Factories that feed machines from overhead busway need to tap it wherever a machine stands, fuse that tap, and switch it off from the floor. They need a fusible bus plug: a fused tap switch in an enclosure, which one electrician lifts onto the duct from a ladder.

The contacts must open and close at a speed that the hand does not set. The plug must not go on or come off while switched on. Its cover must stay shut while on, save for an override with a tool, and it must not switch on with the cover open. Fuses are changed by hand while the duct stays live.

The duct is given. Its casing is 120 mm wide and earthed, with edges 20 mm deep to grip, a sliding shutter and a lock slot in its face. Pockets for 9.5 mm round contacts start 64 mm below the face. Their centres, across and along the duct, are N (-39, -20), A (-13, 20), B (13, -20) and C (39, 46).

The price is in the middle of the market. The maker is a sheet-metal switchgear shop. It cannot half shear concentric knockout rings, and its moulds open in one straight pull.

| Target | Limit |
|---|---|
| Yearly volume | 3,000 |
| Rating | 600 V AC, 30 A, three-phase, four-wire; 10 kA fault |
| Fuses | UL 248 Class H or R, 20.6 × 127 mm |
| Spacings (UL 98) | Between poles 25.4 mm in air, 50.8 over surfaces; to earth 12.7 and 25.4 |
| Terminal temperature rise | 30 K |
| Mass | 14 kg |
| Room, handle's swing included, cover shut | 350 mm across the duct, 440 along, 360 out from it |
| Hookstick pull | 130 N switches it, and breaks nothing if a contact has welded |
| Padlock, off | 6 mm shackle |
| Load connection | ½ to 1¼ in conduit, 14 to 6 AWG |
| Enclosure | Indoor, IP20 |

The designer's answer:

## What the duct and the hookstick demand

The contacts reach 86 mm below the duct's face and touch live metal only in the last 22 mm. Earthing, the shutter and the "switch is off" check must therefore all act before that.

The hardest mechanical case is a welded contact with someone pulling 130 N on the handle. The hardest electrical limits are the spacings, which set the pole pitch. A fuse clip is 24 mm wide, and 24 + 25.4 = 49.4 mm. I take 54 mm, which leaves 30 mm of air.

## Choices that shape the box

| Choice | Taken | Alternative, and why it loses |
|---|---|---|
| Fuses | In line with the switch, along the duct | Beside it: three more 24 mm clips make the box at least 326 mm wide instead of 254, and each load-side jaw needs a link to its clip, where in line they share a screw |
| Contacts | Blade bridging two jaws, two 10.4 mm gaps | One gap of 20.8 mm needs 10.4 mm more stroke, 34 instead of 23, and a hinge or flexible lead to the moving side |
| Drive | Spring over dead centre, with free play to the handle | Handle fixed to the contacts: the hand sets the speed |
| Clamping | One screw lifts two hooks | A screw for each hook: four to tighten overhead instead of two |
| Interlocks | One bar for cover, switch and duct | Separate levers: more pivots and springs, and each must be timed to the cam |

The box is 254 × 326 × 180 mm. The neutral runs unswitched to its own lug beside the poles.

## Going onto the duct in the right order

Two flanges, 126 mm apart and 90 deep, guide the box over the casing. A bronze contact on each takes up the 3 mm of side gap. Its crown is 72 mm down, so the box is earthed 50 mm before a finger meets its bar.

A steel finger hanging 26 mm down strikes a closed shutter, 4 mm before live contact. The interlock bar's foot hangs 42 mm down. With the switch on it is swung aside and still hangs 37 mm down, so it misses the lock slot and stops the plug 15 mm before live contact.

The hooks' toes stand 128 mm apart when open. One M6 screw at each end lifts a nut through 19 mm and swings them in under the casing's edges.

## A switch that the hand cannot hold half closed

The main spring (22 mm outside, 3.2 mm wire, nine active coils, 69 mm free) has a rate of 17.9 N/mm. It gives 126 N at its fitted 62 mm and 393 N at dead centre, where it is 47 mm long.

The handle swings 90° and the cam 64°, so 26° is free play. Past dead centre the spring runs ahead of the hand. The blades meet the jaws about 17° later when closing, and part about 12° later when opening. Both lie inside the 26°.

While the hand loads the spring, the drive pin crosses a 40 mm window in the crank and the contacts stay put until about 3° before dead centre. Disc springs at the crank's pivots hold it meanwhile. The crank then moves all three plungers through one 12 mm rod.

The cam's peak torque is 280 N × 34.2 mm = 9.6 N·m. That is 52 N at the long eye (185 mm) and 110 N at the short one (87 mm). The short arm cannot grow much: its rim passes 9 mm above the duct.

With a welded contact, the rod gets 130 × 185/58 × 188.5/128 = 611 N. On the middle pole that bends it to 611 × 145 × 99/245/170 = 211 MPa, so the rod is S355.

## One bar, three refusals

When the cover opens, a spring lifts the bar 10 mm and its notch traps a rivet on the cam. The switch cannot close.

When the switch closes, that rivet swings the bar about 5°. Its ear enters a catch on the cover and its nose goes under the duct's face. A slotted screw in the cover turns the catch 20° as the override.

## Current, arc and live parts

The blade is 2 × 15 mm of copper, 1.3 A/mm² at its key holes. The jaw's neck, 10.2 × 0.8 mm, is the tightest strip at 3.7 A/mm². Leads are 8 AWG. Three notched steel plates at each gap split the arc, and slots in the head's lid let the gas out inside the shut box.

Fingers and line terminals stay live with the switch off. The pan, a clear barrier and a clear shield close them off from the fuses.

## Pieces, materials and processes at 3,000 a year

| Pieces | Material | Process, and what it asks |
|---|---|---|
| Body, sides, cover, mechanism plate, padlock bracket | DC01, S235, S355 | Laser, brake, powder coat; knockout rings slit 1.1 mm, with four ties each |
| Guide flanges | DC01, 2 mm | Die, one bend; collars clear of the bend |
| Pan | Galvanised DX51D, 3 mm | Turret punch, brake; tapped collars |
| Handle, cams, crank, interlock levers, small brackets | S355 or S235 | Laser, bends where needed, zinc |
| Hooks, clamp brackets | S355 | Compound die, zinc; rounded corners |
| Pins, pivots, swivel, draw nuts | 11SMnPb30; welded drive pin S355 | Turned, zinc |
| Fingers | CuCr1Zr | Cold headed, slit sawn, silver |
| Blades | Copper ETP | Sawn from bevelled strip, silver |
| Jaws; clips and housing contacts | Beryllium copper; phosphor bronze | Cut flat, formed on the multi-slide, plated |
| Bases, lids, plungers, arc chutes | BMC | Compression moulded; draft, no slides |
| Splitter plates | DC01, 1 mm | Blanked, nickel |
| Lugs | Aluminium 6061-T6 | Sawn extrusion, drilled, tinned |
| Barrier, shield | Polycarbonate V0, 1.5 mm | Steel-rule die, bent hot |
| Shoulder rivets | C10C | Cold headed; the shoulder sets the play |

Fuses, screws, nuts, washers, E-clips, weld pins, disc springs and brass inserts are bought.

## Building it from the walls inward

1. Weld the box, drill the pivot holes in line through wall and plate, and paint, with the earth contacts' seats masked.
2. Rivet on the earth contacts, shutter finger and clamps.
3. Fit the cover hook, then the cam unit, built on the bench with bar, rod and main spring. Add the handle.
4. Fit the lead barrier, finger base and pan.
5. Rivet in the crank, slide the three heads onto its rod and screw them down.
6. Add terminals, clips, shield and fuses, then hang the cover.

## Check against the brief

| Target | Verdict |
|---|---|
| Volume | Processes chosen for 3,000 a year; not costed, so the mid-market price isn't shown until that is done |
| Rating, 10 kA | 8 AWG leads suit 30 A; fault to be tested |
| Fuses | Met: clips for 20.6 × 127 |
| Spacings | Air between poles met at the fuse clips, 30 mm. The rest to be tested; surface to earth is tightest, an estimated 25.6 mm over a head base against 25.4; if it measures less, the base must be longer at its fuse end |
| Temperature rise | To be tested; 20 W over 0.37 m² at 9 W/m²K warms the box by 6 K, but terminals run hotter |
| Mass | Met, 12.3 kg of 14 |
| Room | Met: 314 of 350 across, 397 of 440 along, 320 of 360 out |
| Hookstick pull | To be tested: the short eye needs 110 N before friction, and more if the pull is not square to the arm |
| Welded contact | Rod met, 211 MPa of the 355 at which it yields; studs, cam pivot, drive pin and crank to be worked out; moulded plunger and lid to be tested |
| Padlock | To be tested; the handle still moves by an estimated 30°, but the blades stir only at 55° |
| Conduit and wire | Met: ½ to 1¼ in, and 2 in; 14 to 6 AWG |
| IP20 | To be tested; only on the duct, with a conduit in the open knockout |
| Contact speed, interlocks | Met by geometry; to be proved on each plug |
| Live parts at fuse change | To be tested with a 12 mm test finger |

Weak spots:
- Nothing but the cover's lip keeps dust out; IP20 asks for no dust seal.
- The short eye has little force in hand. This stays open: if friction takes it past 130 N, the main spring must be softer.

## Draw screws for a plug overhead

The hooks pull beside the draw screws and bend them. M5 screws would reach an estimated 680 MPa, too close to the 940 MPa at which class 10.9 yields for screws that keep 12.3 kg from falling. So they are M6, still of class 10.9.

The larger lock nuts must clear the rising hooks, which puts the hooks' pull 9.3 mm beside the screw instead of 8.1. The thread's root grows from 4.02 to 4.77 mm, so the same pull gives 680 × 9.3/8.1 × (4.02/4.77)³ = 467 MPa, half the yield. That pull is about 535 N. The instructions state 1 N·m for each screw, which at a usual friction factor of 0.2 pulls 1000/(0.2 × 6) = 833 N and bends the root to 727 MPa. That is more than the 680 MPa that ruled out M5, so the instructions must state 0.6 N·m instead, which pulls 500 N and bends the root to 436 MPa. Greased threads pull harder, so the pull at that torque must be measured before release.

design.py (build123d, millimetres) builds the pieces and their assembly, and ends with product, the parts list, where each made piece names the folder of its shop programs. Its other words: bodies: what moves as one, the first standing still; joins: how the copies of a body hold; joints: a tree, each at 0 in the pose drawn; after: joints that move first; stops: copies that meet at the end of a range; loops: pins that close a linkage; couples: gears, screws, belts and cables; followers: pushed along until they touch; springs: their two ends; order: each copy with the way it comes from, and how far; show: about six seconds of the product at work; stands: false if it is held, hung or bolted down; mounted: what a wall, door or bench holds; along: threaded on before the wire is fixed; pushed: stays until it is moved on; yearly: how many are made in a year; spec: the ratings, loads, sizes and flows of such a product; turn: leaves its place by turning; tools: tool points with their payload; harnesses: wires and cables with their ends, holds and runs, cut to length. Part 1 of 2:

FILE: design.py
"""Fusible bus plug, 30 A, 600 V AC, three-phase, four-wire; cover shut, switch off, clamps open."""
from math import atan2, cos, degrees, hypot, radians, sin, tan

from build123d import *


# Heights count from the underside of the box, y from the outside of the handle wall.
SHEET, PLATE, LEVER, STRAP, LEAF = 1.5, 2, 3, 4, 0.8  # stock: box, brackets, levers and tapped plates, handle, contact springs
WALL = SHEET + PLATE  # the handle wall with the mechanism plate behind it
PLAY = 0.25  # running room beside a lever
M5_HOLE, PIVOT_D, PIVOT_HOLE, TAIL_D, TAIL_HOLE = 5.5, 8, 8.3, 6, 6.2
SLEEVE_D, SLEEVE_BORE = 13, 8.2
COLLAR = {4: 1.5, 5: 2}  # height of an extruded, tapped collar by its thread

# Enclosure
WIDTH, LENGTH, HEIGHT = 254, 326, 180
WALL_H = HEIGHT - SHEET
LAP = 16  # spot-welding flange of a side
LIP, LIP_GAP = 13, 1
HINGE_Y, HINGE_Z, COVER_OPEN = LENGTH + 7.5, 169, 100
KNOCKOUT_AT = (281, 103)
CONDUIT_HOLES = (22.2, 28.2, 34.9, 44, 62.7)  # 1/2, 3/4, 1, 1 1/4 and 2 in trade sizes; the smallest is out
SLIT, TIE = 1.1, 2  # the rings are slit instead of half sheared
GUIDE_X, GUIDE_DEPTH = 63, 90
GUIDE_LENGTH, GUIDE_FOOT = 154, 28
SHUTTER_X = 34
SHUTTER_RIVETS = (14, 27)
EARTH_RIVETS, EARTH_W = (-13, -22), 25
BOND_COVER, BOND_WALL = (-20, 285), (100, 140)  # the studs of the cover's earth strap

# Handle
HUB = (65, 117)
LEAN, THROW = 32, 90  # from upright when off; from off to on
LOST = 26  # free play between handle and cam: past dead centre the main spring runs ahead of the hand
LONG_ARM, HANDLE_W, TIP_W, EYE_D = 185, 42, 36, 27
HUB_HALF, OFFSET = 23.5, 26.5
SHORT_KNEE, SHORT_ARM, SHORT_SLOPE = (-26, 40.5), 62, 10  # the short arm steps out further and slopes back
STUD_R, STUD_ANGLE, STUD_SLEEVE_D, STUD_SLEEVE_BORE = 15, -15, 9, 5.3
LOCK_X, LOCK_Z, LOCK_W, LOCK_REACH, SHACKLE_D = 21, 126, 22, 26, 8
LOCK_EYE, LOCK_TAB = LOCK_REACH - 9, LOCK_Z - HUB[1] - 6.5
WAVE_T = 0.9  # room for the wall's paint and the wave washer that steadies the handle in its free play

# Cam and toggle
CAM_GAP, CAM_THROW, CAM_HUB_D = 6, THROW - LOST, 12
FRONT_CAM_Y = WALL + LEVER  # each plate is placed by its rear face
REAR_CAM_Y = FRONT_CAM_Y + CAM_GAP + LEVER
TOGGLE_Y = REAR_CAM_Y + PLAY + LEVER / 2
SPACERS = ((32, 262), (30, 55))  # radius and angle; the first works the interlock bar
STOP_R, STOP_ANGLE, STOP_D = 28, 20, 8
TOGGLE_R, TOGGLE_ANGLE = 58, 180 - CAM_THROW / 2
DRIVE_D, DRIVE_TAIL, DRIVE_Y = 12, 10, 44  # the drive pin carries the guide rod and reaches through the crank
SWIVEL, SWIVEL_D, JOURNAL_D = (-58, HUB[1]), 22, 10
SWIVEL_LENGTH, SWIVEL_SEAT, ROD_SHOULDER, ROD_BORE, KEEPER_D = 26, 5, 13, 8, 2.5
SWIVEL_BORE_Z = TOGGLE_Y - WALL - PLAY
BRACKET_STUDS = [(SWIVEL[0] + dx, SWIVEL[1] - 38) for dx in (-12, 12)]

# Interlocks
LEVER_Y = 10.5
BAR_PIVOT = (33, 56)
BAR_LIFT, BAR_SWING = 10, 5.4
BAR_ANCHOR, FOOT_X, NOSE_X, FOOT_DEPTH = (12, -45), (-48, -39), -54, 42
LATCH_PIVOT, LATCH_SLOT, LATCH_SWING, UNHOOKED = (-17, 160), (-25, -1), 24, 16
LATCH_NECK = LATCH_SLOT[1] - 0.5  # behind the pivot, so that a pull on the cover draws the hook in
LATCH_ANCHOR = (-14, -6)
DEFEAT_AT, DEFEAT_SLOT, DEFEAT_FLATS, DEFEAT_TURN = (90, 44), 1.5, 6.5, 20
CATCH_ANCHOR, CATCH_STOP_R, CATCH_STOP_ANGLE = (-18, 4), 17, 90
RETURN_SPAN, RETURN_D, RETURN_WIRE = 52, 8, 1  # pin to pin
PIN_D, PIN_FLANGE, PIN_GROOVE, RETURN_OFF = 5, 6.5, 3, 5  # spring pins; a spring lies this far off its lever
MAIN_D, MAIN_WIRE = 22, 3.2

# Crank
CRANK_AT = (225, HUB[1])
CRANK_R, CRANK_W, CRANK_HALF = 190, 16, WIDTH / 2 - SHEET - 1.6
CRANK_SWING = 10.5
CRANK_OFF = CRANK_SWING / 2
WINDOW_X, WINDOW_W, WINDOW_H = 11.5, 25, 40  # the drive pin crosses this window while the hand loads the spring
CRANK_STOP_X = 110
ROD_R, ROD_ANGLE, ROD_D, ROD_PLAY = 128, 3, 12, 0.6
DISC_T, DISC_H, DISCS = 0.9, 1.05, 3  # a disc spring as fitted; a stack in series on each side holds the crank through the free play

# Duct clamps
CLAMP_HALF, CLAMP_TOP, CLAMP_REACH = 85, 43.4, 19
HOOK_X, HOOK_Z, HOOK_OUT = 76, 17, 16.5  # the turning lock nut clears the hooks' ends
POST_D, POST_TAIL, POST_HOLE = 16, 10, 10.4  # the shoulder and tail of a hook's rivet
JOGGLE = LEVER + 0.3
NUT_Z, NUT_D, NUT_LENGTH, SCREW_OUT, SCREW_PITCH = 8, 13, 13, 9.3, 1
LOCK_NUT_Z, LOCK_NUT_H = CLAMP_TOP - PLATE - 0.2, 7.4
NUT_TRAVEL = LOCK_NUT_Z - LOCK_NUT_H - NUT_D / 2 - NUT_Z  # the barbs bear on a casing edge 20 thick with 3 of this to spare
NUT_BORE_Z = SCREW_OUT - PLATE - PLAY

# Current path
FINGER_Y, FINGER_D, FINGER_LENGTH, FINGER_HEX, FINGER_STUD = 80, 9.5, 87.5, 13, 22
FINGER_TIP, FINGER_POINT, FINGER_HEAD, FINGER_SLIT, FINGER_SLIT_DEPTH = 5, 8, 4, 1.2, 45
FINGER_THREAD, FINGER_NECK, FINGER_RUNOUT = 6, 5.35, 1.5
FINGER_BARE = 25  # a finger is sleeved down to here, and meets its bar only in the last 22 of the way in
BUS_PITCH, STAGGER, FINGER_KEY = 26, 20, 26  # finger C stands out of the pattern, so that the plug goes on one way round only
FINGERS = [((i - 1.5) * BUS_PITCH, y) for i, y in enumerate((-STAGGER, STAGGER, -STAGGER, STAGGER + FINGER_KEY))]  # N, A, B, C
BASE_T, BASE_SCREWS = 6, (81, 35)
BASE_RIM, BLOCK_SKIRT_W = 26.5, 45  # finger base and terminal bases keep 25.4 of creepage to earth (UL 98, 600 V)
PAN_Z, PAN_FRONT, PAN_CORNER, PAN_SCREW_Z, PAN_SCREWS_Y = 41, 68, 6, 10, (44, 198, 295)
PAN_GAP, PAN_FOOT = 0.5, 3.5  # the pan stands on the flanges of the sides
POLE_PITCH = 54
POLES = [23 + i * POLE_PITCH for i in (-1, 0, 1)]
HEAD_Y, HEAD_W, HEAD_FLOOR, HEAD_H, CHAMBER, LID_T = 102, 35, 12, 56.5, 35.5, 3
HEAD_SCREWS, LID_EAR_D, LID_SINK = ((-22, -17), (22, 17)), 16, 6  # the lid's ears sink into the base and locate it
TROUGH_W, TROUGH_H, CLIP_SEAT_W, CLIP_SEAT_H = 27, 28, 17.8, 3  # a terminal lies between barriers; a clip's seat keeps it from turning
TERMINAL, JAW_Y, JAW_W, JAW_THROAT, CHANNEL_W = 47, 19, 12, 14, 16.1
CHUTE_Z, CHUTE_W, CHUTE_Y, CHUTE_BACK = 28, 24, (15, 32.4), 1.4
SPLITTER_T, SPLITTER_W, SPLITTERS = 1, 20, (5.5, 9.5, 13.5)  # heights in the chute
PLUNGER_T, PLUNGER_W, BLADE_DROP = 10, 28, 47.5
BLADE_T, BLADE_H, BLADE_LENGTH, BLADE_KEYS, BLADE_KEY_D = 2, 15, 50, (-6, 6), 3
FUSE_D, FUSE_LENGTH, FERRULE, FUSE_RISE = 20.6, 127, 16, 16.5  # UL 248 Class H or R ferrule fuse, 30 A, 600 V
LUG_W, LUG_TANG, LUG_H, LUG_BARREL, WIRE_Z, WIRE_HOLE = 15, 2.5, 17, (10.5, 21.5), 6.5, 7
INSERT_D, INSERT_HOLE, INSERT_HOLE_DEPTH, RING_T, CONICAL_T = 7, 6.9, 7, 1, 1.2
CLIP_Y = HEAD_Y + TERMINAL
LOAD_Y = CLIP_Y + FUSE_LENGTH - FERRULE
CLIP_Z = PAN_Z + HEAD_FLOOR + LEAF
LUG_Z = CLIP_Z - LUG_TANG
NEUTRAL_AT, GROUND_AT = (-85, 128), (-85, 240)
BLOCKS = [*[(x, LOAD_Y) for x in POLES], NEUTRAL_AT]
BLOCK_SCREW, BLOCK_PEG, BLOCK_EAR = -38, 30, 7.5
DIMPLE_D, DIMPLE_H = 6, 1.5
BARRIER_Y, BARRIER_Z, BARRIER_HALF, BARRIER_RIVETS = (21.5, 39), 63.5, 122, [(x, 32) for x in (-100, 100)]
TIES_X, TIE_Z, LEAD_Y = (-76, -30, 17, 75), 35, BARRIER_Y[0] + SHEET + 2.8
SHIELD_Y, SHIELD_HALF, SHIELD_SCREWS = (45, 65), 118, [(x, 78) for x in (-106, 106)]
DRAFT = 1

UP = (Align.CENTER, Align.CENTER, Align.MIN)
DOWN = (Align.CENTER, Align.CENTER, Align.MAX)


def polar(r, angle, centre=(0, 0)):
    return centre[0] + r * cos(radians(angle)), centre[1] + r * sin(radians(angle))


TOGGLE_PIN = polar(TOGGLE_R, TOGGLE_ANGLE, HUB)
TOGGLE_SPAN = hypot(SWIVEL[0] - TOGGLE_PIN[0], SWIVEL[1] - TOGGLE_PIN[1])
TOGGLE_LEAN = degrees(atan2(SWIVEL[1] - TOGGLE_PIN[1], SWIVEL[0] - TOGGLE_PIN[0]))
MAIN_LENGTH = TOGGLE_SPAN - ROD_SHOULDER - SWIVEL_SEAT
KEEPER_X = TOGGLE_SPAN + SWIVEL_D / 2 + 2
RETURN_LENGTH = RETURN_SPAN + PIN_GROOVE + RETURN_WIRE
ROD_AT = polar(ROD_R, 180 - CRANK_OFF - ROD_ANGLE, CRANK_AT)


def bent(t, *points, radius=None):
    """Section of a bent sheet from the corners of its middle line; the inside radius is t unless given."""
    with BuildLine() as middle:
        FilletPolyline(*points, radius=radius or 1.5 * t)
    skin = middle.wire().offset_2d(t / 2, side=Side.LEFT, closed=False)
    other = middle.wire().offset_2d(t / 2, side=Side.RIGHT, closed=False)
    ends = [Edge.make_line(skin @ u, min(other @ 0, other @ 1, key=lambda p: (p - skin @ u).length)) for u in (0, 1)]
    face = Face(Wire([*skin.edges(), *other.edges(), *ends]))
    return face if face.normal_at().Z > 0 else -face


def both_sides(*points):
    return [*[(-x, y) for x, y in reversed(points)], *points]


def collar(thread_d, t):
    """Extruded from a plate's face at z = 0, through its thickness and on toward -z."""
    with BuildPart() as neck:
        Cylinder((thread_d + t) / 2, t + COLLAR[thread_d], align=DOWN)
    return neck.part


def core_pin(d, length):
    """A moulded hole that widens upward from its size at z = 0."""
    with BuildPart() as pin:
        Cone(d / 2, d / 2 + length * tan(radians(DRAFT / 2)), length, align=UP)
    return pin.part


def arc_slot(r, start, sweep, width, pin_d):
    """A curved slot whose ends stop a pin after the given sweep."""
    trim = degrees((width - pin_d) / 2 / r)
    with BuildSketch() as slot:
        SlotArc(CenterArc((0, 0), r, start + trim, sweep - 2 * trim, mode=Mode.PRIVATE), width)
    return slot.sketch


# ---- Enclosure
PIVOTS = {HUB: PIVOT_HOLE, BAR_PIVOT: TAIL_HOLE, LATCH_PIVOT: TAIL_HOLE, SWIVEL: JOURNAL_D + 0.3}  # drilled through wall and plate after welding


def mechanism_holes():
    with BuildSketch() as holes:
        with Locations(HUB):
            for angle in (STUD_ANGLE, STUD_ANGLE + 180):
                add(arc_slot(STUD_R, angle, THROW, STUD_SLEEVE_D + 0.6, STUD_SLEEVE_D))
        for centre, d in PIVOTS.items():
            with Locations(centre):
                Circle(d / 2)
    return holes.sketch


def make_mechanism_plate():
    """The notches of its two ears stop the crank."""
    ear, reach = CRANK_STOP_X - PLATE / 2, DRIVE_Y - WALL
    notch = 2 * CRANK_R * sin(radians(CRANK_OFF)) + CRANK_W * cos(radians(CRANK_OFF))
    with BuildPart() as plate:
        with BuildSketch() as outline:
            Polygon((-100, 70), (0, 70), (20, 40), (100, 40), (100, 177), (-100, 177), align=None)
            fillet(outline.vertices(), 6)
        extrude(amount=PLATE)
        with BuildSketch(Plane.XZ.offset(-HUB[1])):
            add(bent(PLATE, *both_sides((ear, PLATE / 2), (ear, -reach))))
        extrude(amount=notch / 2 + 11, both=True)
        with Locations((0, HUB[1], -reach)):
            Box(WIDTH, notch, 2 * (DRIVE_Y - CRANK_AT[0] + CRANK_R + 2), mode=Mode.SUBTRACT)
        extrude(mechanism_holes(), PLATE, mode=Mode.SUBTRACT)
    return plate.part


def make_body():
    half, mid = WIDTH / 2 - 2, SHEET / 2
    with BuildPart() as body:
        with BuildSketch(Plane.YZ):
            add(bent(SHEET, (mid, WALL_H), (mid, mid), (LENGTH - mid, mid), (LENGTH - mid, WALL_H)))
        extrude(amount=half, both=True)
        with BuildSketch(Plane.XZ):
            add(mechanism_holes())
        extrude(amount=-SHEET, mode=Mode.SUBTRACT)
        with BuildSketch(Plane.XZ):
            with Locations((-HOOK_X, HOOK_Z), (HOOK_X, HOOK_Z)):
                Circle(POST_HOLE / 2)
        extrude(amount=-LENGTH, mode=Mode.SUBTRACT)
        with BuildSketch():  # openings in the back
            with Locations((0, FINGER_Y + FINGER_KEY / 2)):
                RectangleRounded(3 * BUS_PITCH + 26, 2 * STAGGER + FINGER_KEY + 26, 12)
            with Locations((0, FINGER_Y)):
                with GridLocations(2 * BASE_SCREWS[0], 2 * BASE_SCREWS[1], 2, 2):
                    Circle(3.3)
            with Locations((BAR_PIVOT[0] + (NOSE_X + FOOT_X[1]) / 2 - 0.15, LEVER_Y - 1)):
                RectangleRounded(FOOT_X[1] - NOSE_X + 0.4, 5, 0.4)
            with Locations(*[(SHUTTER_X, y) for y in SHUTTER_RIVETS], *BARRIER_RIVETS):
                Circle(2.1)
        extrude(amount=SHEET, mode=Mode.SUBTRACT)
    return body.part


def hinge_ear():
    """Drawn about the hinge; its top stops the open cover."""
    top = HINGE_Y - LENGTH
    with BuildSketch() as ear:
        Polygon((-8.5, -14.5), (3, -14.5), (13, -2), (13, top), (-8.5, top), align=None)
        fillet(ear.vertices(), 1.5)
    return ear.sketch


def side_wall(hand):
    """A side wall with three welding flanges and a hinge ear; its outer face is at x = 0."""
    inward, mid, near = -hand, SHEET / 2, 1.5 * SHEET
    corner = 3 * SHEET  # where the flanges' bends begin
    ear_z = HINGE_Z - 26  # the root of the ear
    face = Plane.YZ.offset(min(0, inward * SHEET))
    with BuildPart() as side:
        with BuildSketch(face):
            Polygon((corner, corner), (LENGTH - corner, corner), (LENGTH - corner, WALL_H), (corner, WALL_H), align=None)
            Polygon((LENGTH - corner, ear_z), (LENGTH, ear_z), (HINGE_Y, HINGE_Z - 14.5), (HINGE_Y, HINGE_Z), (LENGTH, WALL_H - 1),
                    (LENGTH - 1, WALL_H), (LENGTH - corner, WALL_H), align=None)
            with Locations(Location((HINGE_Y, HINGE_Z), 90 - COVER_OPEN)):
                add(hinge_ear())
            with Locations((HINGE_Y, HINGE_Z)):
                Circle(2.1, mode=Mode.SUBTRACT)
            with Locations(CRANK_AT):
                Circle(TAIL_HOLE / 2, mode=Mode.SUBTRACT)
            with Locations(*[(y, PAN_SCREW_Z) for y in PAN_SCREWS_Y]):
                Circle(2.5, mode=Mode.SUBTRACT)
            if hand < 0:
                with Locations(KNOCKOUT_AT):
                    Circle(CONDUIT_HOLES[0] / 2, mode=Mode.SUBTRACT)
                    add(knockout_slits(), mode=Mode.SUBTRACT)
        extrude(amount=SHEET)
        for y, way, top in ((near, 1, WALL_H), (LENGTH - near, -1, ear_z - 3)):
            with BuildSketch(Plane.XY.offset(corner + 1)):
                add(bent(SHEET, (inward * LAP, y), (inward * mid, y), (inward * mid, y + way * 5)))
            extrude(amount=top - corner - 1)
        with BuildSketch(Plane.XZ.offset(-corner - 1)):
            add(bent(SHEET, (inward * LAP, near), (inward * mid, near), (inward * mid, near + 3)))
        extrude(amount=2 * corner + 2 - LENGTH)
    return side.part


def make_left_side():
    return side_wall(-1)


def make_right_side():
    return side_wall(1)


def knockout_slits():
    """Concentric rings, each held by four ties."""
    with BuildSketch() as slits:
        for i, d in enumerate(CONDUIT_HOLES[1:]):
            r = (d - SLIT) / 2
            tie = degrees(TIE / r)
            for start in range(45 * i, 45 * i + 360, 90):
                add(arc_slot(r, start + tie / 2, 90 - tie, SLIT, 0))
    return slits.sketch


def make_cover():
    half, top = WIDTH / 2 + LIP_GAP + SHEET / 2, HEIGHT - SHEET / 2
    front, rear, radius = -LIP_GAP - SHEET / 2, LENGTH + LIP_GAP + SHEET / 2, LIP_GAP + SHEET / 2
    hem, root = HEIGHT - LIP, HEIGHT - SHEET - LIP_GAP - 1.5
    with BuildPart() as cover:
        with BuildSketch(Plane.XZ):
            add(bent(SHEET, *both_sides((half, top), (half, hem)), radius=radius))
        extrude(amount=-LENGTH)
        for y, way, reach in ((front, 1, WIDTH / 2), (rear, -1, WIDTH / 2 - 2.5)):
            with BuildSketch(Plane.YZ):
                add(bent(SHEET, (y, hem), (y, top), (y + way * 5, top), radius=radius))
            extrude(amount=reach, both=True)
        for x in (-half, half):
            with BuildSketch(Plane.YZ.offset(x)):
                Polygon((front - SHEET / 2, hem), (HINGE_Y - 30, hem), (HINGE_Y - 2, HINGE_Z - 7.5), (HINGE_Y, root - 0.5),
                        (front - SHEET / 2, root - 0.5), align=None)
                with Locations((HINGE_Y, HINGE_Z)):  # hinge ear
                    Circle(8)
                    Circle(3.15, mode=Mode.SUBTRACT)
            extrude(amount=SHEET / 2, both=True)
        with BuildSketch(Plane.XY.offset(HEIGHT)):
            with Locations((LATCH_PIVOT[0] + sum(LATCH_SLOT) / 2, LEVER_Y - LEVER / 2)):
                RectangleRounded(LATCH_SLOT[1] - LATCH_SLOT[0], 6, 0.8)
            with Locations(DEFEAT_AT):
                Circle(PIVOT_HOLE / 2)
        extrude(amount=-SHEET, mode=Mode.SUBTRACT)
    return cover.part


def make_guide_flange():
    with BuildPart() as flange:
        with BuildSketch(Plane.XZ):
            add(bent(PLATE, (GUIDE_FOOT, -PLATE / 2), (PLATE / 2, -PLATE / 2), (PLATE / 2, -GUIDE_DEPTH)))
        extrude(amount=GUIDE_LENGTH / 2, both=True)
        fillet(flange.edges().filter_by(Axis.X).group_by(Axis.Z)[0], 3)
        with Locations(*[(BASE_SCREWS[0] - GUIDE_X, y) for y in (-BASE_SCREWS[1], BASE_SCREWS[1])]):
            add(collar(5, PLATE))
            Hole(5 / 2)  # M5
        with Locations(Plane.YZ):
            with Locations(*[(0, z) for z in EARTH_RIVETS]):
                Hole(1.6)
    return flange.part


def make_housing_contact():
    """One on each flange: they centre a casing 120 wide, and earth the box long before a finger meets its bar."""
    with BuildPart() as contact:
        with BuildSketch(Plane.XZ):
            add(bent(LEAF, (LEAF / 2, -8), (LEAF / 2, -26), (3.9, -72), (LEAF / 2, -87), radius=2.5 * LEAF))
        extrude(amount=EARTH_W / 2, both=True)
        with Locations(Plane.YZ):
            with Locations(*[(0, z) for z in EARTH_RIVETS]):
                Hole(1.6)
    return contact.part


def make_shutter_finger():
    knee = (-8, -STRAP / 2)
    with BuildPart() as finger:
        with BuildSketch(Plane.YZ):
            add(bent(STRAP, (SHUTTER_RIVETS[1] + 8, -STRAP / 2), knee, polar(39, 215, knee)))
        extrude(amount=7, both=True)
        with Locations(*[(0, y) for y in SHUTTER_RIVETS]):
            Hole(2.1)
    return finger.part


def make_padlock_bracket():
    with BuildPart() as bracket:
        with BuildSketch(Plane.YZ):
            add(bent(LEVER, (17, LEVER / 2), (0, LEVER / 2), (0, LOCK_REACH)))
        extrude(amount=LOCK_W / 2, both=True)
        fillet(bracket.edges().filter_by(Axis.Y).group_by(Axis.Z)[-1], 7)
        chamfer(bracket.edges().filter_by(Axis.Z).group_by(Axis.Y)[-1], 4)
        with Locations(Plane.XZ):
            with Locations((0, LOCK_EYE)):
                Hole(SHACKLE_D / 2)
    return bracket.part


def make_pan():
    half, top = WIDTH / 2 - SHEET - PAN_GAP - LEVER / 2, PAN_Z - LEVER / 2
    front, rear = PAN_SCREWS_Y[0] - 8, PAN_SCREWS_Y[-1] + 8
    with BuildPart() as pan:
        with BuildSketch(Plane.XZ.offset(-front)):
            add(bent(LEVER, *both_sides((half, top), (half, PAN_FOOT))))
        extrude(amount=front - rear)
        with BuildSketch(Plane.XY.offset(PAN_Z)):
            with Locations((0, front)):
                RectangleRounded(2 * half - 30, 2 * (PAN_FRONT - front), PAN_CORNER)  # the leads come up here
            with Locations(*[(x, y + BLOCK_PEG) for x, y in BLOCKS]):
                Circle(2.7)
        extrude(amount=-LEVER, mode=Mode.SUBTRACT)
        with Locations(*[(x, y, PAN_Z) for x, y in pan_threads()]):
            add(collar(5, LEVER))
            Hole(5 / 2)
        with Locations(*[(GROUND_AT[0] + way * (LUG_W + DIMPLE_D + 0.4) / 2, GROUND_AT[1] + LUG_SCREW_Y, PAN_Z) for way in (-1, 1)]):
            Cylinder(DIMPLE_D / 2, DIMPLE_H, align=UP)  # half shears keep the earth lug from turning
            with Locations((0, 0, -LEVER)):
                Cylinder(DIMPLE_D / 2, DIMPLE_H, align=UP, mode=Mode.SUBTRACT)
        with Locations(*[Location((way * (half + LEVER / 2), y, PAN_SCREW_Z), (0, 90 * way, 0)) for way in (-1, 1) for y in PAN_SCREWS_Y]):
            add(collar(4, LEVER))
            Hole(4 / 2, 2 * LEVER)
    return pan.part


def pan_threads():
    return [*[(x + dx, HEAD_Y + dy) for x in POLES for dx, dy in HEAD_SCREWS], *[(x, y + BLOCK_SCREW) for x, y in BLOCKS], GROUND_AT,
            *SHIELD_SCREWS]


# ---- Duct clamp; pieces on an end wall are drawn as seen from outside, z pointing out
def make_clamp_bracket():
    top, mid = CLAMP_TOP - PLATE / 2, PLATE / 2
    with BuildPart() as bracket:
        with BuildSketch(Plane.YZ):
            add(bent(PLATE, (0, mid), (top, mid), (top, CLAMP_REACH - mid), (CLAMP_TOP - 9, CLAMP_REACH - mid)))
        extrude(amount=CLAMP_HALF, both=True)
        with BuildSketch(Plane.XZ.offset(-CLAMP_TOP)):  # the lip is cut away for the screw and the hooks' ends
            with Locations((0, CLAMP_REACH)):
                Rectangle(56, 4 * PLATE)
        extrude(amount=10, mode=Mode.SUBTRACT)
        with BuildSketch():
            with Locations((-HOOK_X, HOOK_Z), (HOOK_X, HOOK_Z)):
                Circle(POST_HOLE / 2)
            with Locations((0, NUT_Z + (NUT_TRAVEL + 1.5) / 2)):
                SlotOverall(NUT_TRAVEL + 1.5 + TAIL_D, TAIL_D + 0.3, rotation=90)  # guides the draw nut
        extrude(amount=PLATE, mode=Mode.SUBTRACT)
        with Locations(Plane.XZ):
            with Locations((0, SCREW_OUT)):
                Hole(3.3)
    return bracket.part


def hook_outline():
    pin = (HOOK_X, NUT_Z - HOOK_Z)
    with BuildSketch() as outline:
        Polygon((-8.5, 10), (-21, -53), (-1, -57), (12, -46), (11, -40), (-1, -39), (6, -9.5), (pin[0], pin[1] - 8.5),
                (pin[0], pin[1] + 8.5), align=None)
        fillet(outline.vertices().sort_by(Axis.Y)[-1], 7)
        fillet([v for v in outline.vertices() if v.Y < -9 and v.X < 20], 2)
        with Locations(pin):
            Circle(10)
            SlotOverall(PIVOT_HOLE + 2, PIVOT_HOLE, rotation=degrees(atan2(pin[1], pin[0])), mode=Mode.SUBTRACT)
        Circle(PIVOT_HOLE / 2, mode=Mode.SUBTRACT)
    return outline.sketch


def make_hook():
    with BuildPart() as hook:
        extrude(hook_outline(), LEVER / 2, both=True)
    return hook.part


def make_offset_hook():
    with BuildPart() as hook:
        with BuildSketch(Plane.XZ):
            add(bent(LEVER, (-30, 0), (HOOK_X - 39, 0), (HOOK_X - 23, -JOGGLE), (HOOK_X + 15, -JOGGLE)))
        extrude(amount=60, both=True)
        extrude(hook_outline(), 10, both=True, mode=Mode.INTERSECT)
    return hook.part


def make_draw_nut():
    groove = NUT_LENGTH + JOGGLE + LEVER + 0.45
    with BuildPart() as nut:
        Cylinder(TAIL_D / 2, PLATE, align=DOWN)
        Cylinder(NUT_D / 2, NUT_LENGTH, align=UP)
        Cylinder(PIVOT_D / 2, groove + 2.2, align=UP)
        chamfer(nut.edges().sort_by(Axis.Z)[-1], 0.4)
        with Locations((0, 0, groove)):
            add(make_ring(6, PIVOT_D, 0.75), mode=Mode.SUBTRACT)  # DIN 6799 6
        with Locations(Plane.XZ):
            with Locations((0, NUT_BORE_Z)):
                Hole(6 / 2)  # M6
    return nut.part


# ---- Handle and toggle
def make_handle():
    low, high = STRAP / 2, STRAP / 2 + OFFSET
    short_eye = polar(SHORT_ARM, 180 + SHORT_SLOPE, SHORT_KNEE)
    with BuildPart() as handle:
        with BuildSketch(Plane.YZ):
            add(bent(STRAP, short_eye, SHORT_KNEE, (-HUB_HALF, low), (HUB_HALF, low), (HUB_HALF, high), (LONG_ARM, high)))
        extrude(amount=HANDLE_W / 2, both=True)
        with BuildSketch():
            Polygon(*both_sides((HANDLE_W / 2, -LONG_ARM), (HANDLE_W / 2, HUB_HALF + 8), (TIP_W / 2, LONG_ARM)), align=None)
            for start, d in ((0, M5_HOLE), (90, 4.5)):
                with PolarLocations(STUD_R, 2, STUD_ANGLE + LEAN + start):
                    Circle(d / 2, mode=Mode.SUBTRACT)
        extrude(amount=LONG_ARM, mode=Mode.INTERSECT)
        for centre, slope, width in ((short_eye, SHORT_SLOPE, HANDLE_W), ((LONG_ARM, high), 0, TIP_W)):
            with Locations(Location((0, *centre), (slope, 0, 0))):
                Cylinder(width / 2, STRAP)
                Hole(EYE_D / 2, STRAP)  # for a hookstick
    return handle.part


def make_lock_plate():
    """Turns with the handle; when off, its tab lies under the padlock bracket. A shackle of 5 or more stops it before the blades stir."""
    x, y = LOCK_X - HUB[0], LOCK_TAB
    with BuildPart() as plate:
        with BuildSketch(Plane.YZ.offset(x)):
            add(bent(STRAP, (y - 23, STRAP / 2), (y, STRAP / 2), (y, LOCK_REACH - WAVE_T)))
        extrude(amount=LOCK_W / 2, both=True)
        fillet(plate.edges().filter_by(Axis.Y).group_by(Axis.Z)[-1], 7)
        with BuildSketch():
            Circle(HANDLE_W / 2)
            Polygon((x, y - 23), (0, y - 23), (0, y - 7), (x, y - 7), align=None)
            Circle(PIVOT_HOLE / 2, mode=Mode.SUBTRACT)
            with PolarLocations(STUD_R, 2, STUD_ANGLE):
                Circle(M5_HOLE / 2, mode=Mode.SUBTRACT)
        extrude(amount=STRAP)
        with Locations(Plane.XZ.offset(-y)):
            with Locations((x, LOCK_EYE - WAVE_T)):
                Hole(SHACKLE_D / 2)
    return plate.part


def make_stud_plate():
    """Turns with the handle, behind the front cam."""
    with BuildPart() as plate:
        with BuildSketch():
            SlotOverall(2 * STUD_R + 15, 22, rotation=STUD_ANGLE)
            Circle(CAM_HUB_D / 2 + 0.15, mode=Mode.SUBTRACT)
        extrude(amount=PLATE)
        with PolarLocations(STUD_R, 2, STUD_ANGLE):
            Hole(5 / 2)  # for clinch studs
    return plate.part


def cam_outline(radius):
    with BuildSketch() as outline:
        Circle(radius)
        for r, angle in SPACERS:
            SlotCenterPoint(polar(r / 2, angle), polar(r, angle), 18)
        with Locations(*[polar(*spacer) for spacer in SPACERS]):
            Circle(2.6, mode=Mode.SUBTRACT)
        Circle(PIVOT_D / 2 + 0.05, mode=Mode.SUBTRACT)
    return outline.sketch


def make_front_cam():
    """The handle's sleeves drive it by the ends of two slots; a third runs over the stop pin. Its rim backs the interlock bar."""
    with BuildPart() as cam:
        with BuildSketch():
            add(cam_outline(37))
            for angle in (STUD_ANGLE, STUD_ANGLE + 180):
                add(arc_slot(STUD_R, angle, LOST, STUD_SLEEVE_D + 0.6, STUD_SLEEVE_D), mode=Mode.SUBTRACT)
            add(arc_slot(STOP_R, STOP_ANGLE - CAM_THROW, CAM_THROW, STOP_D + 0.6, STOP_D), mode=Mode.SUBTRACT)
        extrude(amount=LEVER)
        with Locations(*[(*polar(*spacer), LEVER) for spacer in SPACERS]):
            CounterSinkHole(2.6, 4, counter_sink_angle=90)
    return cam.part


def make_rear_cam():
    pin = polar(TOGGLE_R, TOGGLE_ANGLE)
    with BuildPart() as cam:
        with BuildSketch():
            add(cam_outline(35))
            SlotCenterPoint(polar(TOGGLE_R * 2 / 3, TOGGLE_ANGLE), pin, 23)
            with Locations(pin):
                Circle(DRIVE_TAIL / 2 + 0.1, mode=Mode.SUBTRACT)
        extrude(amount=LEVER)
    return cam.part


def make_drive_pin():
    with BuildPart() as pin:
        Cylinder(DRIVE_D / 2, DRIVE_Y - REAR_CAM_Y, align=UP)
        chamfer(pin.edges().sort_by(Axis.Z)[-1], 1)
        Cylinder(DRIVE_TAIL / 2, LEVER, align=DOWN)
        with Locations((0, 0, LEVER + 2 * PLAY)):
            add(make_ring(10, DRIVE_D, 1.25), mode=Mode.SUBTRACT)  # DIN 6799 10
    return pin.part


def make_cam_pivot():
    with BuildPart() as pivot:
        with Locations((0, 0, -LEVER)):
            Cylinder(PIVOT_D / 2, REAR_CAM_Y + STRAP, align=UP)
        chamfer(pivot.edges().filter_by(GeomType.CIRCLE), 0.4)
        Cylinder(CAM_HUB_D / 2, CAM_GAP, align=UP)
    return pivot.part


def make_guide_rod():
    """The keeper pin holds spring and swivel on it, on the bench and in service."""
    guide, tip = MAIN_D / 2 - MAIN_WIRE - 0.5, KEEPER_X + 4.5
    with BuildPart() as rod:
        with BuildSketch():
            Polygon((0, -MAIN_D / 2), (ROD_SHOULDER, -MAIN_D / 2), (ROD_SHOULDER, -guide), (48, -guide), (54, -3.5), (tip, -3.5), (tip, 0),
                    (0, 0), align=None)
            mirror(about=Plane.XZ)
            Circle(MAIN_D / 2)
            Circle(DRIVE_D / 2 + 0.15, mode=Mode.SUBTRACT)
        extrude(amount=LEVER / 2, both=True)
        with Locations((KEEPER_X, 0)):
            Hole(KEEPER_D / 2)
    return rod.part


def make_swivel():
    with BuildPart() as swivel:
        with Locations((0, 0, -WALL - 1.25)):
            Cylinder(JOURNAL_D / 2, SWIVEL_LENGTH + WALL + 4, align=UP)
        chamfer(swivel.edges().filter_by(GeomType.CIRCLE), 0.6)
        Cylinder(SWIVEL_D / 2, SWIVEL_LENGTH, align=UP)
        with Locations((-SWIVEL_SEAT - SWIVEL_D / 2, 0, 0)):  # the main spring's seat
            Box(SWIVEL_D, SWIVEL_D, SWIVEL_LENGTH, align=UP, mode=Mode.SUBTRACT)
        with Locations(Plane.YZ):
            with Locations((0, SWIVEL_BORE_Z)):
                Hole(ROD_BORE / 2)  # the guide rod slides here
    return swivel.part


def make_spring_bracket():
    foot, top = BRACKET_STUDS[0][1] - SWIVEL[1], SWIVEL_LENGTH + 2 * PLAY + PLATE / 2
    with BuildPart() as bracket:
        with BuildSketch(Plane.YZ):
            add(bent(PLATE, (foot - 9, -PLATE / 2), (-24, -PLATE / 2), (-24, -top), (12, -top)))
        extrude(amount=20, both=True)
        fillet(bracket.edges().filter_by(Axis.Z).group_by(Axis.Y)[-1], 12)
        Hole(JOURNAL_D / 2 + 0.15, 2 * top)
        with Locations(*[(x - SWIVEL[0], foot) for x, _ in BRACKET_STUDS]):
            Hole(3.25)
    return bracket.part


def make_crank():
    arm, web = CRANK_HALF - LEVER / 2, CRANK_R - LEVER / 2
    rod = polar(ROD_R, 180 - ROD_ANGLE)
    with BuildPart() as crank:
        with BuildSketch():
            add(bent(LEVER, *both_sides((arm, -web), (arm, 0))))
        extrude(amount=CRANK_W / 2, both=True)
        with BuildSketch(Plane.XZ.offset(web)):
            with Locations((WINDOW_X, 0)):  # the web widens round its window
                Polygon(*both_sides((70, 0), (70, CRANK_W / 2), (WINDOW_W / 2 + 8, WINDOW_H / 2 + 6)), align=None)
            mirror(about=Plane.XZ)
        extrude(amount=LEVER / 2, both=True)
        with BuildSketch(Plane.XZ.offset(web)):
            with Locations((WINDOW_X, 0)):
                RectangleRounded(WINDOW_W, WINDOW_H, 3)
        extrude(amount=LEVER / 2, both=True, mode=Mode.SUBTRACT)
        for x in (-arm, arm):
            with BuildSketch(Plane.YZ.offset(x)):
                Polygon((rod[0] - 45, 0), (rod[0] + 45, 0), (rod[0] + 6, rod[1] + 12), (rod[0] - 6, rod[1] + 12), align=None)
                Circle(10)
            extrude(amount=LEVER / 2, both=True)
        with Locations(Plane.YZ):
            Hole(PIVOT_HOLE / 2)
            with Locations(rod):
                Hole(ROD_D / 2 + 0.1)
    return crank.part


def make_operating_rod():
    with BuildPart() as rod:
        Cylinder(ROD_D / 2, 2 * CRANK_HALF)
    return rod.part


# ---- Interlocks
def make_interlock_bar():
    """Lifted, its notch traps the cam's rivet; swung by that rivet, its ear locks the cover and its nose the duct.
    Swung, its foot also strikes the casing before a finger meets its bar."""
    top, tip = WALL_H - BAR_PIVOT[1], -BAR_PIVOT[1] - FOOT_DEPTH
    hub = (HUB[0] - BAR_PIVOT[0], HUB[1] - BAR_PIVOT[1])
    rivet = polar(*SPACERS[0], hub)
    with BuildPart() as bar:
        with BuildSketch() as outline:
            Polygon((NOSE_X, tip), (NOSE_X + 9, tip), (NOSE_X + 9, -80), (FOOT_X[1], -74), (FOOT_X[1], -50), (17, -50), (17, -42), (11, -36),
                    (11, -11), (20, -4), (45, 4), (60, 20), (68, 36), (68, 54), (-12, 54), (-12, -22), (FOOT_X[0], -38), (FOOT_X[0], -69.5),
                    (NOSE_X, -69.5), align=None)
            fillet(outline.vertices(), 1.5)
            with Locations((hub[0] - 5.5, hub[1] - 2.3)):
                Circle(33.7, mode=Mode.SUBTRACT)  # the curved edge
            heel = rivet[0] - PIVOT_D / 2 - 0.05  # the rivet swings the bar back by this face
            Polygon((-12, 20), (heel, 20), (heel, 34), (10, 38), (2, 46), (2, 100), (8, 106), (55, 106), (55, 113), (30, 116), (4, 116),
                    (2, top), (-12, top), align=None)
            Circle(top, mode=Mode.INTERSECT)  # the tip rolls under the cover
            with Locations((rivet[0], rivet[1] - BAR_LIFT / 2)):
                SlotCenterToCenter(BAR_LIFT + 1, PIVOT_D + 0.6, rotation=90, mode=Mode.SUBTRACT)
            with Locations((0, -BAR_LIFT / 2 + 0.65)):  # 1.3 to spare under the shut cover
                SlotCenterToCenter(BAR_LIFT + 1, PIVOT_HOLE, rotation=90, mode=Mode.SUBTRACT)
        extrude(amount=LEVER)
    return bar.part


def make_cover_hook():
    neck, barb = LATCH_NECK, HEIGHT - LATCH_PIVOT[1] + 0.6
    with BuildPart() as hook:
        with BuildSketch():
            Polygon((-15, -11), (neck, -8), (neck, barb), (neck + 3, barb), (neck + 3, barb + 0.5), (neck - 0.5, barb + 6.5),
                    (-10, barb + 6.5), (-15, barb + 1.5), align=None)  # the ramp rises at 60 degrees
            Circle(9)
            with Locations(Rot(0, 0, -LATCH_SWING)):  # this lug meets the stop pin
                Polygon((neck + PIN_D, 0), (9, 0), (neck + PIN_D + 4, 15), (neck + PIN_D, 15), align=None)
            with Locations(LATCH_ANCHOR):
                Circle(4.5)
            Circle(PIVOT_HOLE / 2, mode=Mode.SUBTRACT)
        extrude(amount=LEVER)
    return hook.part


def make_cover_catch():
    tip = 6 - DEFEAT_AT[1]
    with BuildPart() as catch:
        with BuildSketch(Plane.XZ.offset(-tip)):
            add(bent(LEVER, (-10, -LEVER / 2), (2, -LEVER / 2), (2, -31)))
        extrude(amount=-18)
        with BuildSketch():
            Polygon((-21, tip + 5), (-10, tip), (-3, tip), (-3, tip + 21), (10, -6), (15, 18), (8, 26), (-6, 26), (-25, 8), (-25, 0),
                    (-21, -10), align=None)
            add(defeat_section(0.1), mode=Mode.SUBTRACT)
            add(arc_slot(CATCH_STOP_R, CATCH_STOP_ANGLE - DEFEAT_TURN, DEFEAT_TURN, PIN_FLANGE + 0.5, PIN_FLANGE), mode=Mode.SUBTRACT)
        extrude(amount=-LEVER)
        with BuildSketch(Plane.YZ):  # the bar's ear enters here
            with Locations((tip, -15.5)):
                RectangleRounded(16, 15, 1)
        extrude(amount=5, mode=Mode.SUBTRACT)
    return catch.part


def defeat_section(play=0):
    with BuildSketch() as section:
        Circle(PIVOT_D / 2 + play)
        Rectangle(2 * PIVOT_D, DEFEAT_FLATS + 2 * play, mode=Mode.INTERSECT)
    return section.sketch


def make_defeat_screw():
    journal = SHEET + PLAY
    with BuildPart() as screw:
        Cylinder(5.5, 3.5, align=UP)
        chamfer(screw.edges().sort_by(Axis.Z)[-1], 1)
        with Locations((0, 0, 3.5)):
            Box(12, DEFEAT_SLOT, DEFEAT_SLOT, align=DOWN, mode=Mode.SUBTRACT)
        Cylinder(PIVOT_D / 2, journal, align=DOWN)
        extrude(defeat_section(), -journal - LEVER - 2.5)
        with Locations((0, 0, -journal - LEVER - 0.8)):
            add(make_ring(6, PIVOT_D, 0.75), mode=Mode.SUBTRACT)  # DIN 6799 6
    return screw.part


# ---- Current path
def make_finger():
    with BuildPart() as finger:
        with BuildSketch(Plane.XZ):
            Polygon((0, -FINGER_LENGTH), (FINGER_TIP / 2, -FINGER_LENGTH), (FINGER_D / 2, FINGER_POINT - FINGER_LENGTH), (FINGER_D / 2, 0),
                    (FINGER_NECK / 2, 0), (FINGER_NECK / 2, FINGER_RUNOUT), (FINGER_THREAD / 2, FINGER_RUNOUT),
                    (FINGER_THREAD / 2, FINGER_STUD), (0, FINGER_STUD), align=None)
        revolve(axis=Axis.Z)
        with BuildSketch():
            RegularPolygon(FINGER_HEX / 2, 6, major_radius=False)
        extrude(amount=-FINGER_HEAD)
        with Locations((0, 0, -FINGER_LENGTH)):  # the halves spring together in the bar's pocket
            Box(FINGER_SLIT, 2 * FINGER_D, FINGER_SLIT_DEPTH, align=UP, mode=Mode.SUBTRACT)
    return finger.part


def make_finger_base():
    length = 2 * BASE_SCREWS[1] + 16
    with BuildPart() as base:
        with BuildSketch():
            RectangleRounded(2 * BASE_SCREWS[0] + 16, length, 8)
            with Locations((0, FINGER_KEY / 2)):
                RectangleRounded(4 * BUS_PITCH + 12, 2 * (STAGGER + BASE_RIM) + FINGER_KEY, 8)
        extrude(amount=BASE_T, taper=DRAFT)
        with BuildSketch(Plane.XY.offset(BASE_T)):  # barriers
            with Locations((0, FINGER_KEY / 2)):
                with GridLocations(BUS_PITCH, 0, 5, 1):
                    RectangleRounded(3.5, length + FINGER_KEY - 8, 1.5)
        extrude(amount=20, taper=DRAFT)
        with BuildSketch():  # sleeves
            with Locations(*FINGERS):
                Circle(11)
        extrude(amount=-20, taper=DRAFT)
        with BuildSketch():
            with Locations(*FINGERS):
                RegularPolygon(FINGER_HEX / 2 + 0.2, 6, major_radius=False)
        extrude(amount=-20, taper=-DRAFT, mode=Mode.SUBTRACT)
        with Locations(*FINGERS):
            add(core_pin(FINGER_THREAD + 0.4, BASE_T), mode=Mode.SUBTRACT)
        with GridLocations(2 * BASE_SCREWS[0], 2 * BASE_SCREWS[1], 2, 2):
            add(core_pin(6.2, BASE_T), mode=Mode.SUBTRACT)
    return base.part


def make_head_base():
    front, rear = -TERMINAL - 8, TERMINAL + 21
    with BuildPart() as base:
        with BuildSketch():
            with Locations((0, (front + rear) / 2)):
                RectangleRounded(HEAD_W, rear - front, 2)
        extrude(amount=TROUGH_H, taper=DRAFT)
        with BuildSketch():
            Rectangle(HEAD_W, 2 * CHAMBER + 2)
        extrude(amount=HEAD_H, taper=DRAFT)
        for screw in HEAD_SCREWS:
            with Locations(screw):
                Cone(LID_EAR_D / 2 + 0.5, LID_EAR_D / 2 + 0.5 - HEAD_H * tan(radians(DRAFT)), HEAD_H, align=UP)
        with Locations(*[(*screw, HEAD_H - LID_SINK) for screw in HEAD_SCREWS]):
            add(core_pin(LID_EAR_D + 0.3, LID_SINK), mode=Mode.SUBTRACT)
        pockets = [(HEAD_FLOOR, 0, CHANNEL_W, 150), (HEAD_FLOOR - 1.5, 0, 12, 25), (HEAD_FLOOR, 0, 20, 5),  # jaws, the plunger, its ribs
                   *[(z, way * (CHAMBER + 21), width, 40) for way in (-1, 1)  # terminals
                     for z, width in ((HEAD_FLOOR, CLIP_SEAT_W), (HEAD_FLOOR + LEAF + CLIP_SEAT_H, TROUGH_W))],
                   *[(CHUTE_Z, way * sum(CHUTE_Y) / 2, CHUTE_W + 0.4, CHUTE_Y[1] - CHUTE_Y[0] + 0.4) for way in (-1, 1)]]
        for z, y, width, length in pockets:
            with BuildSketch(Plane.XY.offset(z)):
                with Locations((0, y)):
                    Rectangle(width, length)
            extrude(amount=HEAD_H - z, taper=-DRAFT / 2, mode=Mode.SUBTRACT)
        with Locations(*HEAD_SCREWS):
            add(core_pin(M5_HOLE, HEAD_H), mode=Mode.SUBTRACT)
        with Locations(*[(0, way * TERMINAL, HEAD_FLOOR - INSERT_HOLE_DEPTH) for way in (-1, 1)]):
            add(core_pin(INSERT_HOLE, INSERT_HOLE_DEPTH), mode=Mode.SUBTRACT)
    return base.part


def screw_wells():
    with BuildPart() as wells:
        with Locations(*[(*screw, LID_T - LID_SINK) for screw in HEAD_SCREWS]):
            add(core_pin(11.5, LID_SINK))
    return wells.part


def make_head_lid():
    with BuildPart() as lid:
        with BuildSketch():
            RectangleRounded(HEAD_W - 2, 2 * CHAMBER + 2, 2)
        extrude(amount=LID_T, taper=DRAFT)
        for height in (LID_T, -LID_SINK):
            with BuildSketch():
                with Locations(*HEAD_SCREWS):
                    Circle(LID_EAR_D / 2)
            extrude(amount=height, taper=DRAFT)
        with BuildSketch(Plane.XY.offset(LID_T)):  # guide collar
            RectangleRounded(PLUNGER_T + 7, PLUNGER_W + 7, 2)
        extrude(amount=LID_T, taper=DRAFT)
        with BuildSketch():  # end baffles: they stop the jaws from lifting, and keep the gas from the terminals
            with GridLocations(0, 2 * CHAMBER - 2.4, 1, 2):
                Rectangle(CHANNEL_W + 0.3, 3.4)
        extrude(amount=HEAD_FLOOR + LEAF + 0.4 - HEAD_H, taper=DRAFT / 2)
        with BuildSketch():
            Rectangle(PLUNGER_T + 0.5, PLUNGER_W + 0.5)
            with GridLocations(0, 2 * CHUTE_Y[1] - 6, 1, 2):  # vents over the chutes
                Rectangle(12, 3)
        extrude(amount=2 * LID_T, taper=-DRAFT / 2, mode=Mode.SUBTRACT)
        with Locations(*[(*screw, -LID_SINK) for screw in HEAD_SCREWS]):
            add(core_pin(M5_HOLE, LID_T), mode=Mode.SUBTRACT)
        add(screw_wells(), mode=Mode.SUBTRACT)
    return lid.part


def make_plunger():
    """Origin in the middle of the blade that it is moulded round. The rod lies at the root of its hook over the whole stroke."""
    foot, top, waist = -BLADE_H / 2 - 2.5, BLADE_DROP + ROD_D / 2 + 12.5, JAW_Y - JAW_W / 2 - 1.5
    seat = ROD_AT[0] - HEAD_Y + 0.5
    with BuildPart() as plunger:
        with BuildSketch(Plane.YZ) as outline:
            Polygon(*both_sides((waist, foot), (waist, 5), (PLUNGER_W / 2, 9), (PLUNGER_W / 2, top)), align=None)
            fillet(outline.vertices(), 2)
            with Locations((seat - PLUNGER_W / 2, BLADE_DROP)):
                SlotCenterToCenter(PLUNGER_W, ROD_D + ROD_PLAY, mode=Mode.SUBTRACT)  # drive hook
        extrude(amount=PLUNGER_T / 2, both=True, taper=DRAFT)
        with BuildSketch(Plane.YZ):  # guide ribs
            with Locations((0, foot + 7)):
                RectangleRounded(4.6, 12, 1)
        extrude(amount=9.7, both=True, taper=DRAFT)
        add(make_blade(), mode=Mode.SUBTRACT)
    return plunger.part


BLADE_SECTION = both_sides((0.3, -BLADE_H / 2), (BLADE_T / 2, 1.5 - BLADE_H / 2), (BLADE_T / 2, BLADE_H / 2))


def make_blade():
    """Its entering edge is bevelled."""
    with BuildPart() as blade:
        with BuildSketch(Plane.XZ):
            Polygon(*BLADE_SECTION, align=None)
        extrude(amount=BLADE_LENGTH / 2, both=True)
        with Locations(Plane.YZ):
            with Locations(*[(y, 0) for y in BLADE_KEYS]):
                Hole(BLADE_KEY_D / 2)  # the moulding keys through these
    return blade.part


def make_jaw():
    """Origin at its terminal screw. The blade spreads the throat by 0.4 a side."""
    reach, throat = TERMINAL - JAW_Y, (0.56, JAW_THROAT)
    with BuildPart() as jaw:
        with BuildSketch(Plane.XZ.offset(-reach)):
            add(bent(LEAF, *both_sides((9, LEAF / 2), throat, polar(3.5, 50, throat)), radius=2.5 * LEAF))
        extrude(amount=JAW_W / 2, both=True)
        with BuildSketch():
            length = reach - JAW_W / 2 - 1.2 + 7
            with Locations((0, length / 2 - 7)):
                RectangleRounded(15, length, 1)
            with Locations((0, reach - JAW_W / 2)):
                Rectangle(10.2, 4)
            Circle(M5_HOLE / 2, mode=Mode.SUBTRACT)
        extrude(amount=LEAF)
    return jaw.part


def make_arc_chute():
    """Drawn on its back. Two insulating cheeks hold the splitter plates apart; the gas rises behind them."""
    depth, height = CHUTE_Y[1] - CHUTE_Y[0], HEAD_H - CHUTE_Z - 0.3
    with BuildPart() as chute:
        with BuildSketch():
            with GridLocations(CHUTE_W - 4, 0, 2, 1):
                Rectangle(4, height, align=(Align.CENTER, Align.MIN))
        extrude(amount=depth, taper=DRAFT / 2)
        with BuildSketch():  # bridge
            Rectangle(SPLITTER_W, 3.5, align=(Align.CENTER, Align.MIN))
        extrude(amount=CHUTE_BACK + 3, taper=DRAFT / 2)
        with BuildSketch(Plane.XY.offset(CHUTE_BACK)):
            with Locations(*[(0, y) for y in SPLITTERS]):
                Rectangle(SPLITTER_W + 0.2, SPLITTER_T + 0.15)
        extrude(amount=depth, taper=-DRAFT / 2, mode=Mode.SUBTRACT)
    return chute.part


def make_splitter_plate():
    """Origin in the middle of its back edge; the blade's end runs in its notch."""
    length = CHUTE_Y[1] - CHUTE_Y[0] - CHUTE_BACK
    with BuildPart() as plate:
        with BuildSketch():
            RectangleRounded(SPLITTER_W, length, 1, align=(Align.CENTER, Align.MAX))
            with Locations((0, -3)):
                RectangleRounded(10, length, 2, align=(Align.CENTER, Align.MAX), mode=Mode.SUBTRACT)
        extrude(amount=SPLITTER_T / 2, both=True)
    return plate.part


def make_lead_barrier():
    """Shuts the unfused leads off from interlock and toggle; each is tied between a pair of its holes."""
    y, foot, roof = BARRIER_Y[0] + SHEET / 2, 1.5 * SHEET, BARRIER_Z - SHEET / 2
    with BuildPart() as barrier:
        with BuildSketch(Plane.YZ):
            add(bent(SHEET, (y, 3 * SHEET), (y, roof), (BARRIER_Y[1], roof)))
        extrude(amount=BARRIER_HALF, both=True)
        for x, _ in BARRIER_RIVETS:
            with BuildSketch(Plane.YZ.offset(x)):
                add(bent(SHEET, (y, 10), (y, foot), (BARRIER_Y[1], foot)))
            extrude(amount=8, both=True)
        with Locations(*[(*rivet, 2 * SHEET) for rivet in BARRIER_RIVETS]):
            Hole(2.1, SHEET)
        with Locations(Plane.XZ):
            with Locations(*[(x + dx, TIE_Z) for x in TIES_X for dx in (-4.5, 4.5)]):
                Hole(2)
    return barrier.part


def make_line_shield():
    """Lies over the line terminals, which stay live with the switch off; its apron shuts the gaps between the heads."""
    top, apron, foot = PAN_Z + TROUGH_H + SHEET / 2, SHIELD_Y[1] - SHEET / 2, PAN_Z + SHEET / 2
    gap = HEAD_W + 2
    with BuildPart() as shield:
        with BuildSketch(Plane.YZ):
            add(bent(SHEET, (SHIELD_Y[0], top), (apron, top), (apron, foot), (SHIELD_SCREWS[0][1] + 8, foot)))
        extrude(amount=SHIELD_HALF, both=True)
        with BuildSketch(Plane.XZ.offset(2 * SHEET - SHIELD_Y[1])):
            with Locations((0, PAN_Z)):
                Rectangle(2 * POLES[-1] + gap, 4 * SHEET)
            with Locations(*[(x, PAN_Z) for x in POLES]):
                Rectangle(gap, 3 * TROUGH_H)
            with Locations((NEUTRAL_AT[0], PAN_Z)):
                SlotOverall(46, 11, rotation=90)  # the neutral lead passes here
        extrude(amount=-30, mode=Mode.SUBTRACT)
        with Locations(*[(*screw, PAN_Z) for screw in SHIELD_SCREWS]):
            Hole(3)
    return shield.part

def make_fuse_clip():
    """Its cheeks are bent 0.7 a side into a 20.6 ferrule, and drawn nearly as they sit on it; the end stop is toward +y."""
    r = FUSE_D / 2 - 0.15 + LEAF / 2
    cheek = polar(r / cos(radians(15)), 5, (0, FUSE_RISE))
    heel = (cheek[0] - (cheek[1] - LEAF / 2) / tan(radians(80)), LEAF / 2)
    mouth = polar(5, 110, cheek)
    tight = 2.5 * LEAF
    with BuildPart() as clip:
        with BuildSketch(Plane.XZ):
            add(bent(LEAF, *both_sides(heel, cheek, mouth, polar(4.5, 55, mouth)), radius=[tight, r, tight, tight, r, tight]))
        extrude(amount=7, both=True)
        with BuildSketch(Plane.YZ):
            add(bent(LEAF, (5, LEAF / 2), (FERRULE / 2 + 1.5, LEAF / 2), (FERRULE / 2 + 1.5, 13), radius=tight))
        extrude(amount=4, both=True)
        Hole(M5_HOLE / 2)
    return clip.part


def make_terminal_base():
    seat = LUG_Z - PAN_Z
    with BuildPart() as base:
        with BuildSketch():
            with Locations((0, 1)):  # the barriers leave a wiring gutter of 38.5 to the rear wall (UL 98, 6 AWG)
                RectangleRounded(HEAD_W, 50, 2)
        extrude(amount=TROUGH_H, taper=DRAFT)
        with BuildSketch():
            with Locations((0, BLOCK_SCREW + 10)):
                RectangleRounded(18, 36, 6)
            with Locations((0, BLOCK_PEG)):
                RectangleRounded(BLOCK_SKIRT_W, 24, 2)
        extrude(amount=BLOCK_EAR, taper=DRAFT)
        for z, width in ((seat, LUG_W + 0.4), (seat + 2, CLIP_SEAT_W), (seat + LUG_TANG + CLIP_SEAT_H, TROUGH_W)):  # lug, clip, barriers
            with BuildSketch(Plane.XY.offset(z)):
                Rectangle(width, 100)
            extrude(amount=TROUGH_H, taper=-DRAFT, mode=Mode.SUBTRACT)
        with Locations((0, BLOCK_PEG)):
            Cylinder(2.5, LEVER, align=DOWN)
        with Locations((0, BLOCK_SCREW)):
            add(core_pin(M5_HOLE, BLOCK_EAR), mode=Mode.SUBTRACT)
        with Locations((0, 0, seat - INSERT_HOLE_DEPTH)):
            add(core_pin(INSERT_HOLE, INSERT_HOLE_DEPTH), mode=Mode.SUBTRACT)
    return base.part


LUG_SECTION = [(-7, 0), (LUG_BARREL[1], 0), (LUG_BARREL[1], LUG_H), (LUG_BARREL[0], LUG_H), (LUG_BARREL[0], LUG_TANG), (-7, LUG_TANG)]
LUG_SCREW_Y = sum(LUG_BARREL) / 2


def make_lug():
    """For 14 to 6 AWG."""
    with BuildPart() as lug:
        with BuildSketch(Plane.YZ):
            Polygon(*LUG_SECTION, align=None)
        extrude(amount=LUG_W / 2, both=True)
        Hole(M5_HOLE / 2)
        with Locations(Plane.XZ):
            with Locations((0, WIRE_Z)):
                Hole(WIRE_HOLE / 2)
        with Locations((0, LUG_SCREW_Y, LUG_H)):
            Hole(6 / 2, LUG_H - WIRE_Z)  # M6
    return lug.part


# ---- Rivets, sleeves and coil springs
def shoulder_rivet(length, grip, d=PIVOT_D):
    """As set: the shoulder stands on z = 0, the tail is headed below the grip."""
    with BuildPart() as rivet:
        Cylinder(d / 2, length, align=UP)
        Cylinder(d / 2 - 1, grip, align=DOWN)
        with Locations((0, 0, length)):
            add(dome(d + 5, 2.4, 0.8))
        with Locations((0, 0, -grip)):
            add(dome(d + 0.5, 1.4, 0.6), rotation=(180, 0, 0))
    return rivet.part


def make_spacer_rivet():
    """As set: countersunk flush in the front cam."""
    with BuildPart() as rivet:
        Cylinder(PIVOT_D / 2, CAM_GAP, align=UP)
        with Locations((0, 0, CAM_GAP / 2)):
            Cylinder(2.5, CAM_GAP + 2 * LEVER)
        with Locations((0, 0, CAM_GAP + LEVER)):
            Cone(2.5, 4, 1.5, align=DOWN)
        with Locations((0, 0, -LEVER)):
            add(dome(8, 1.5, 0.6), rotation=(180, 0, 0))
    return rivet.part
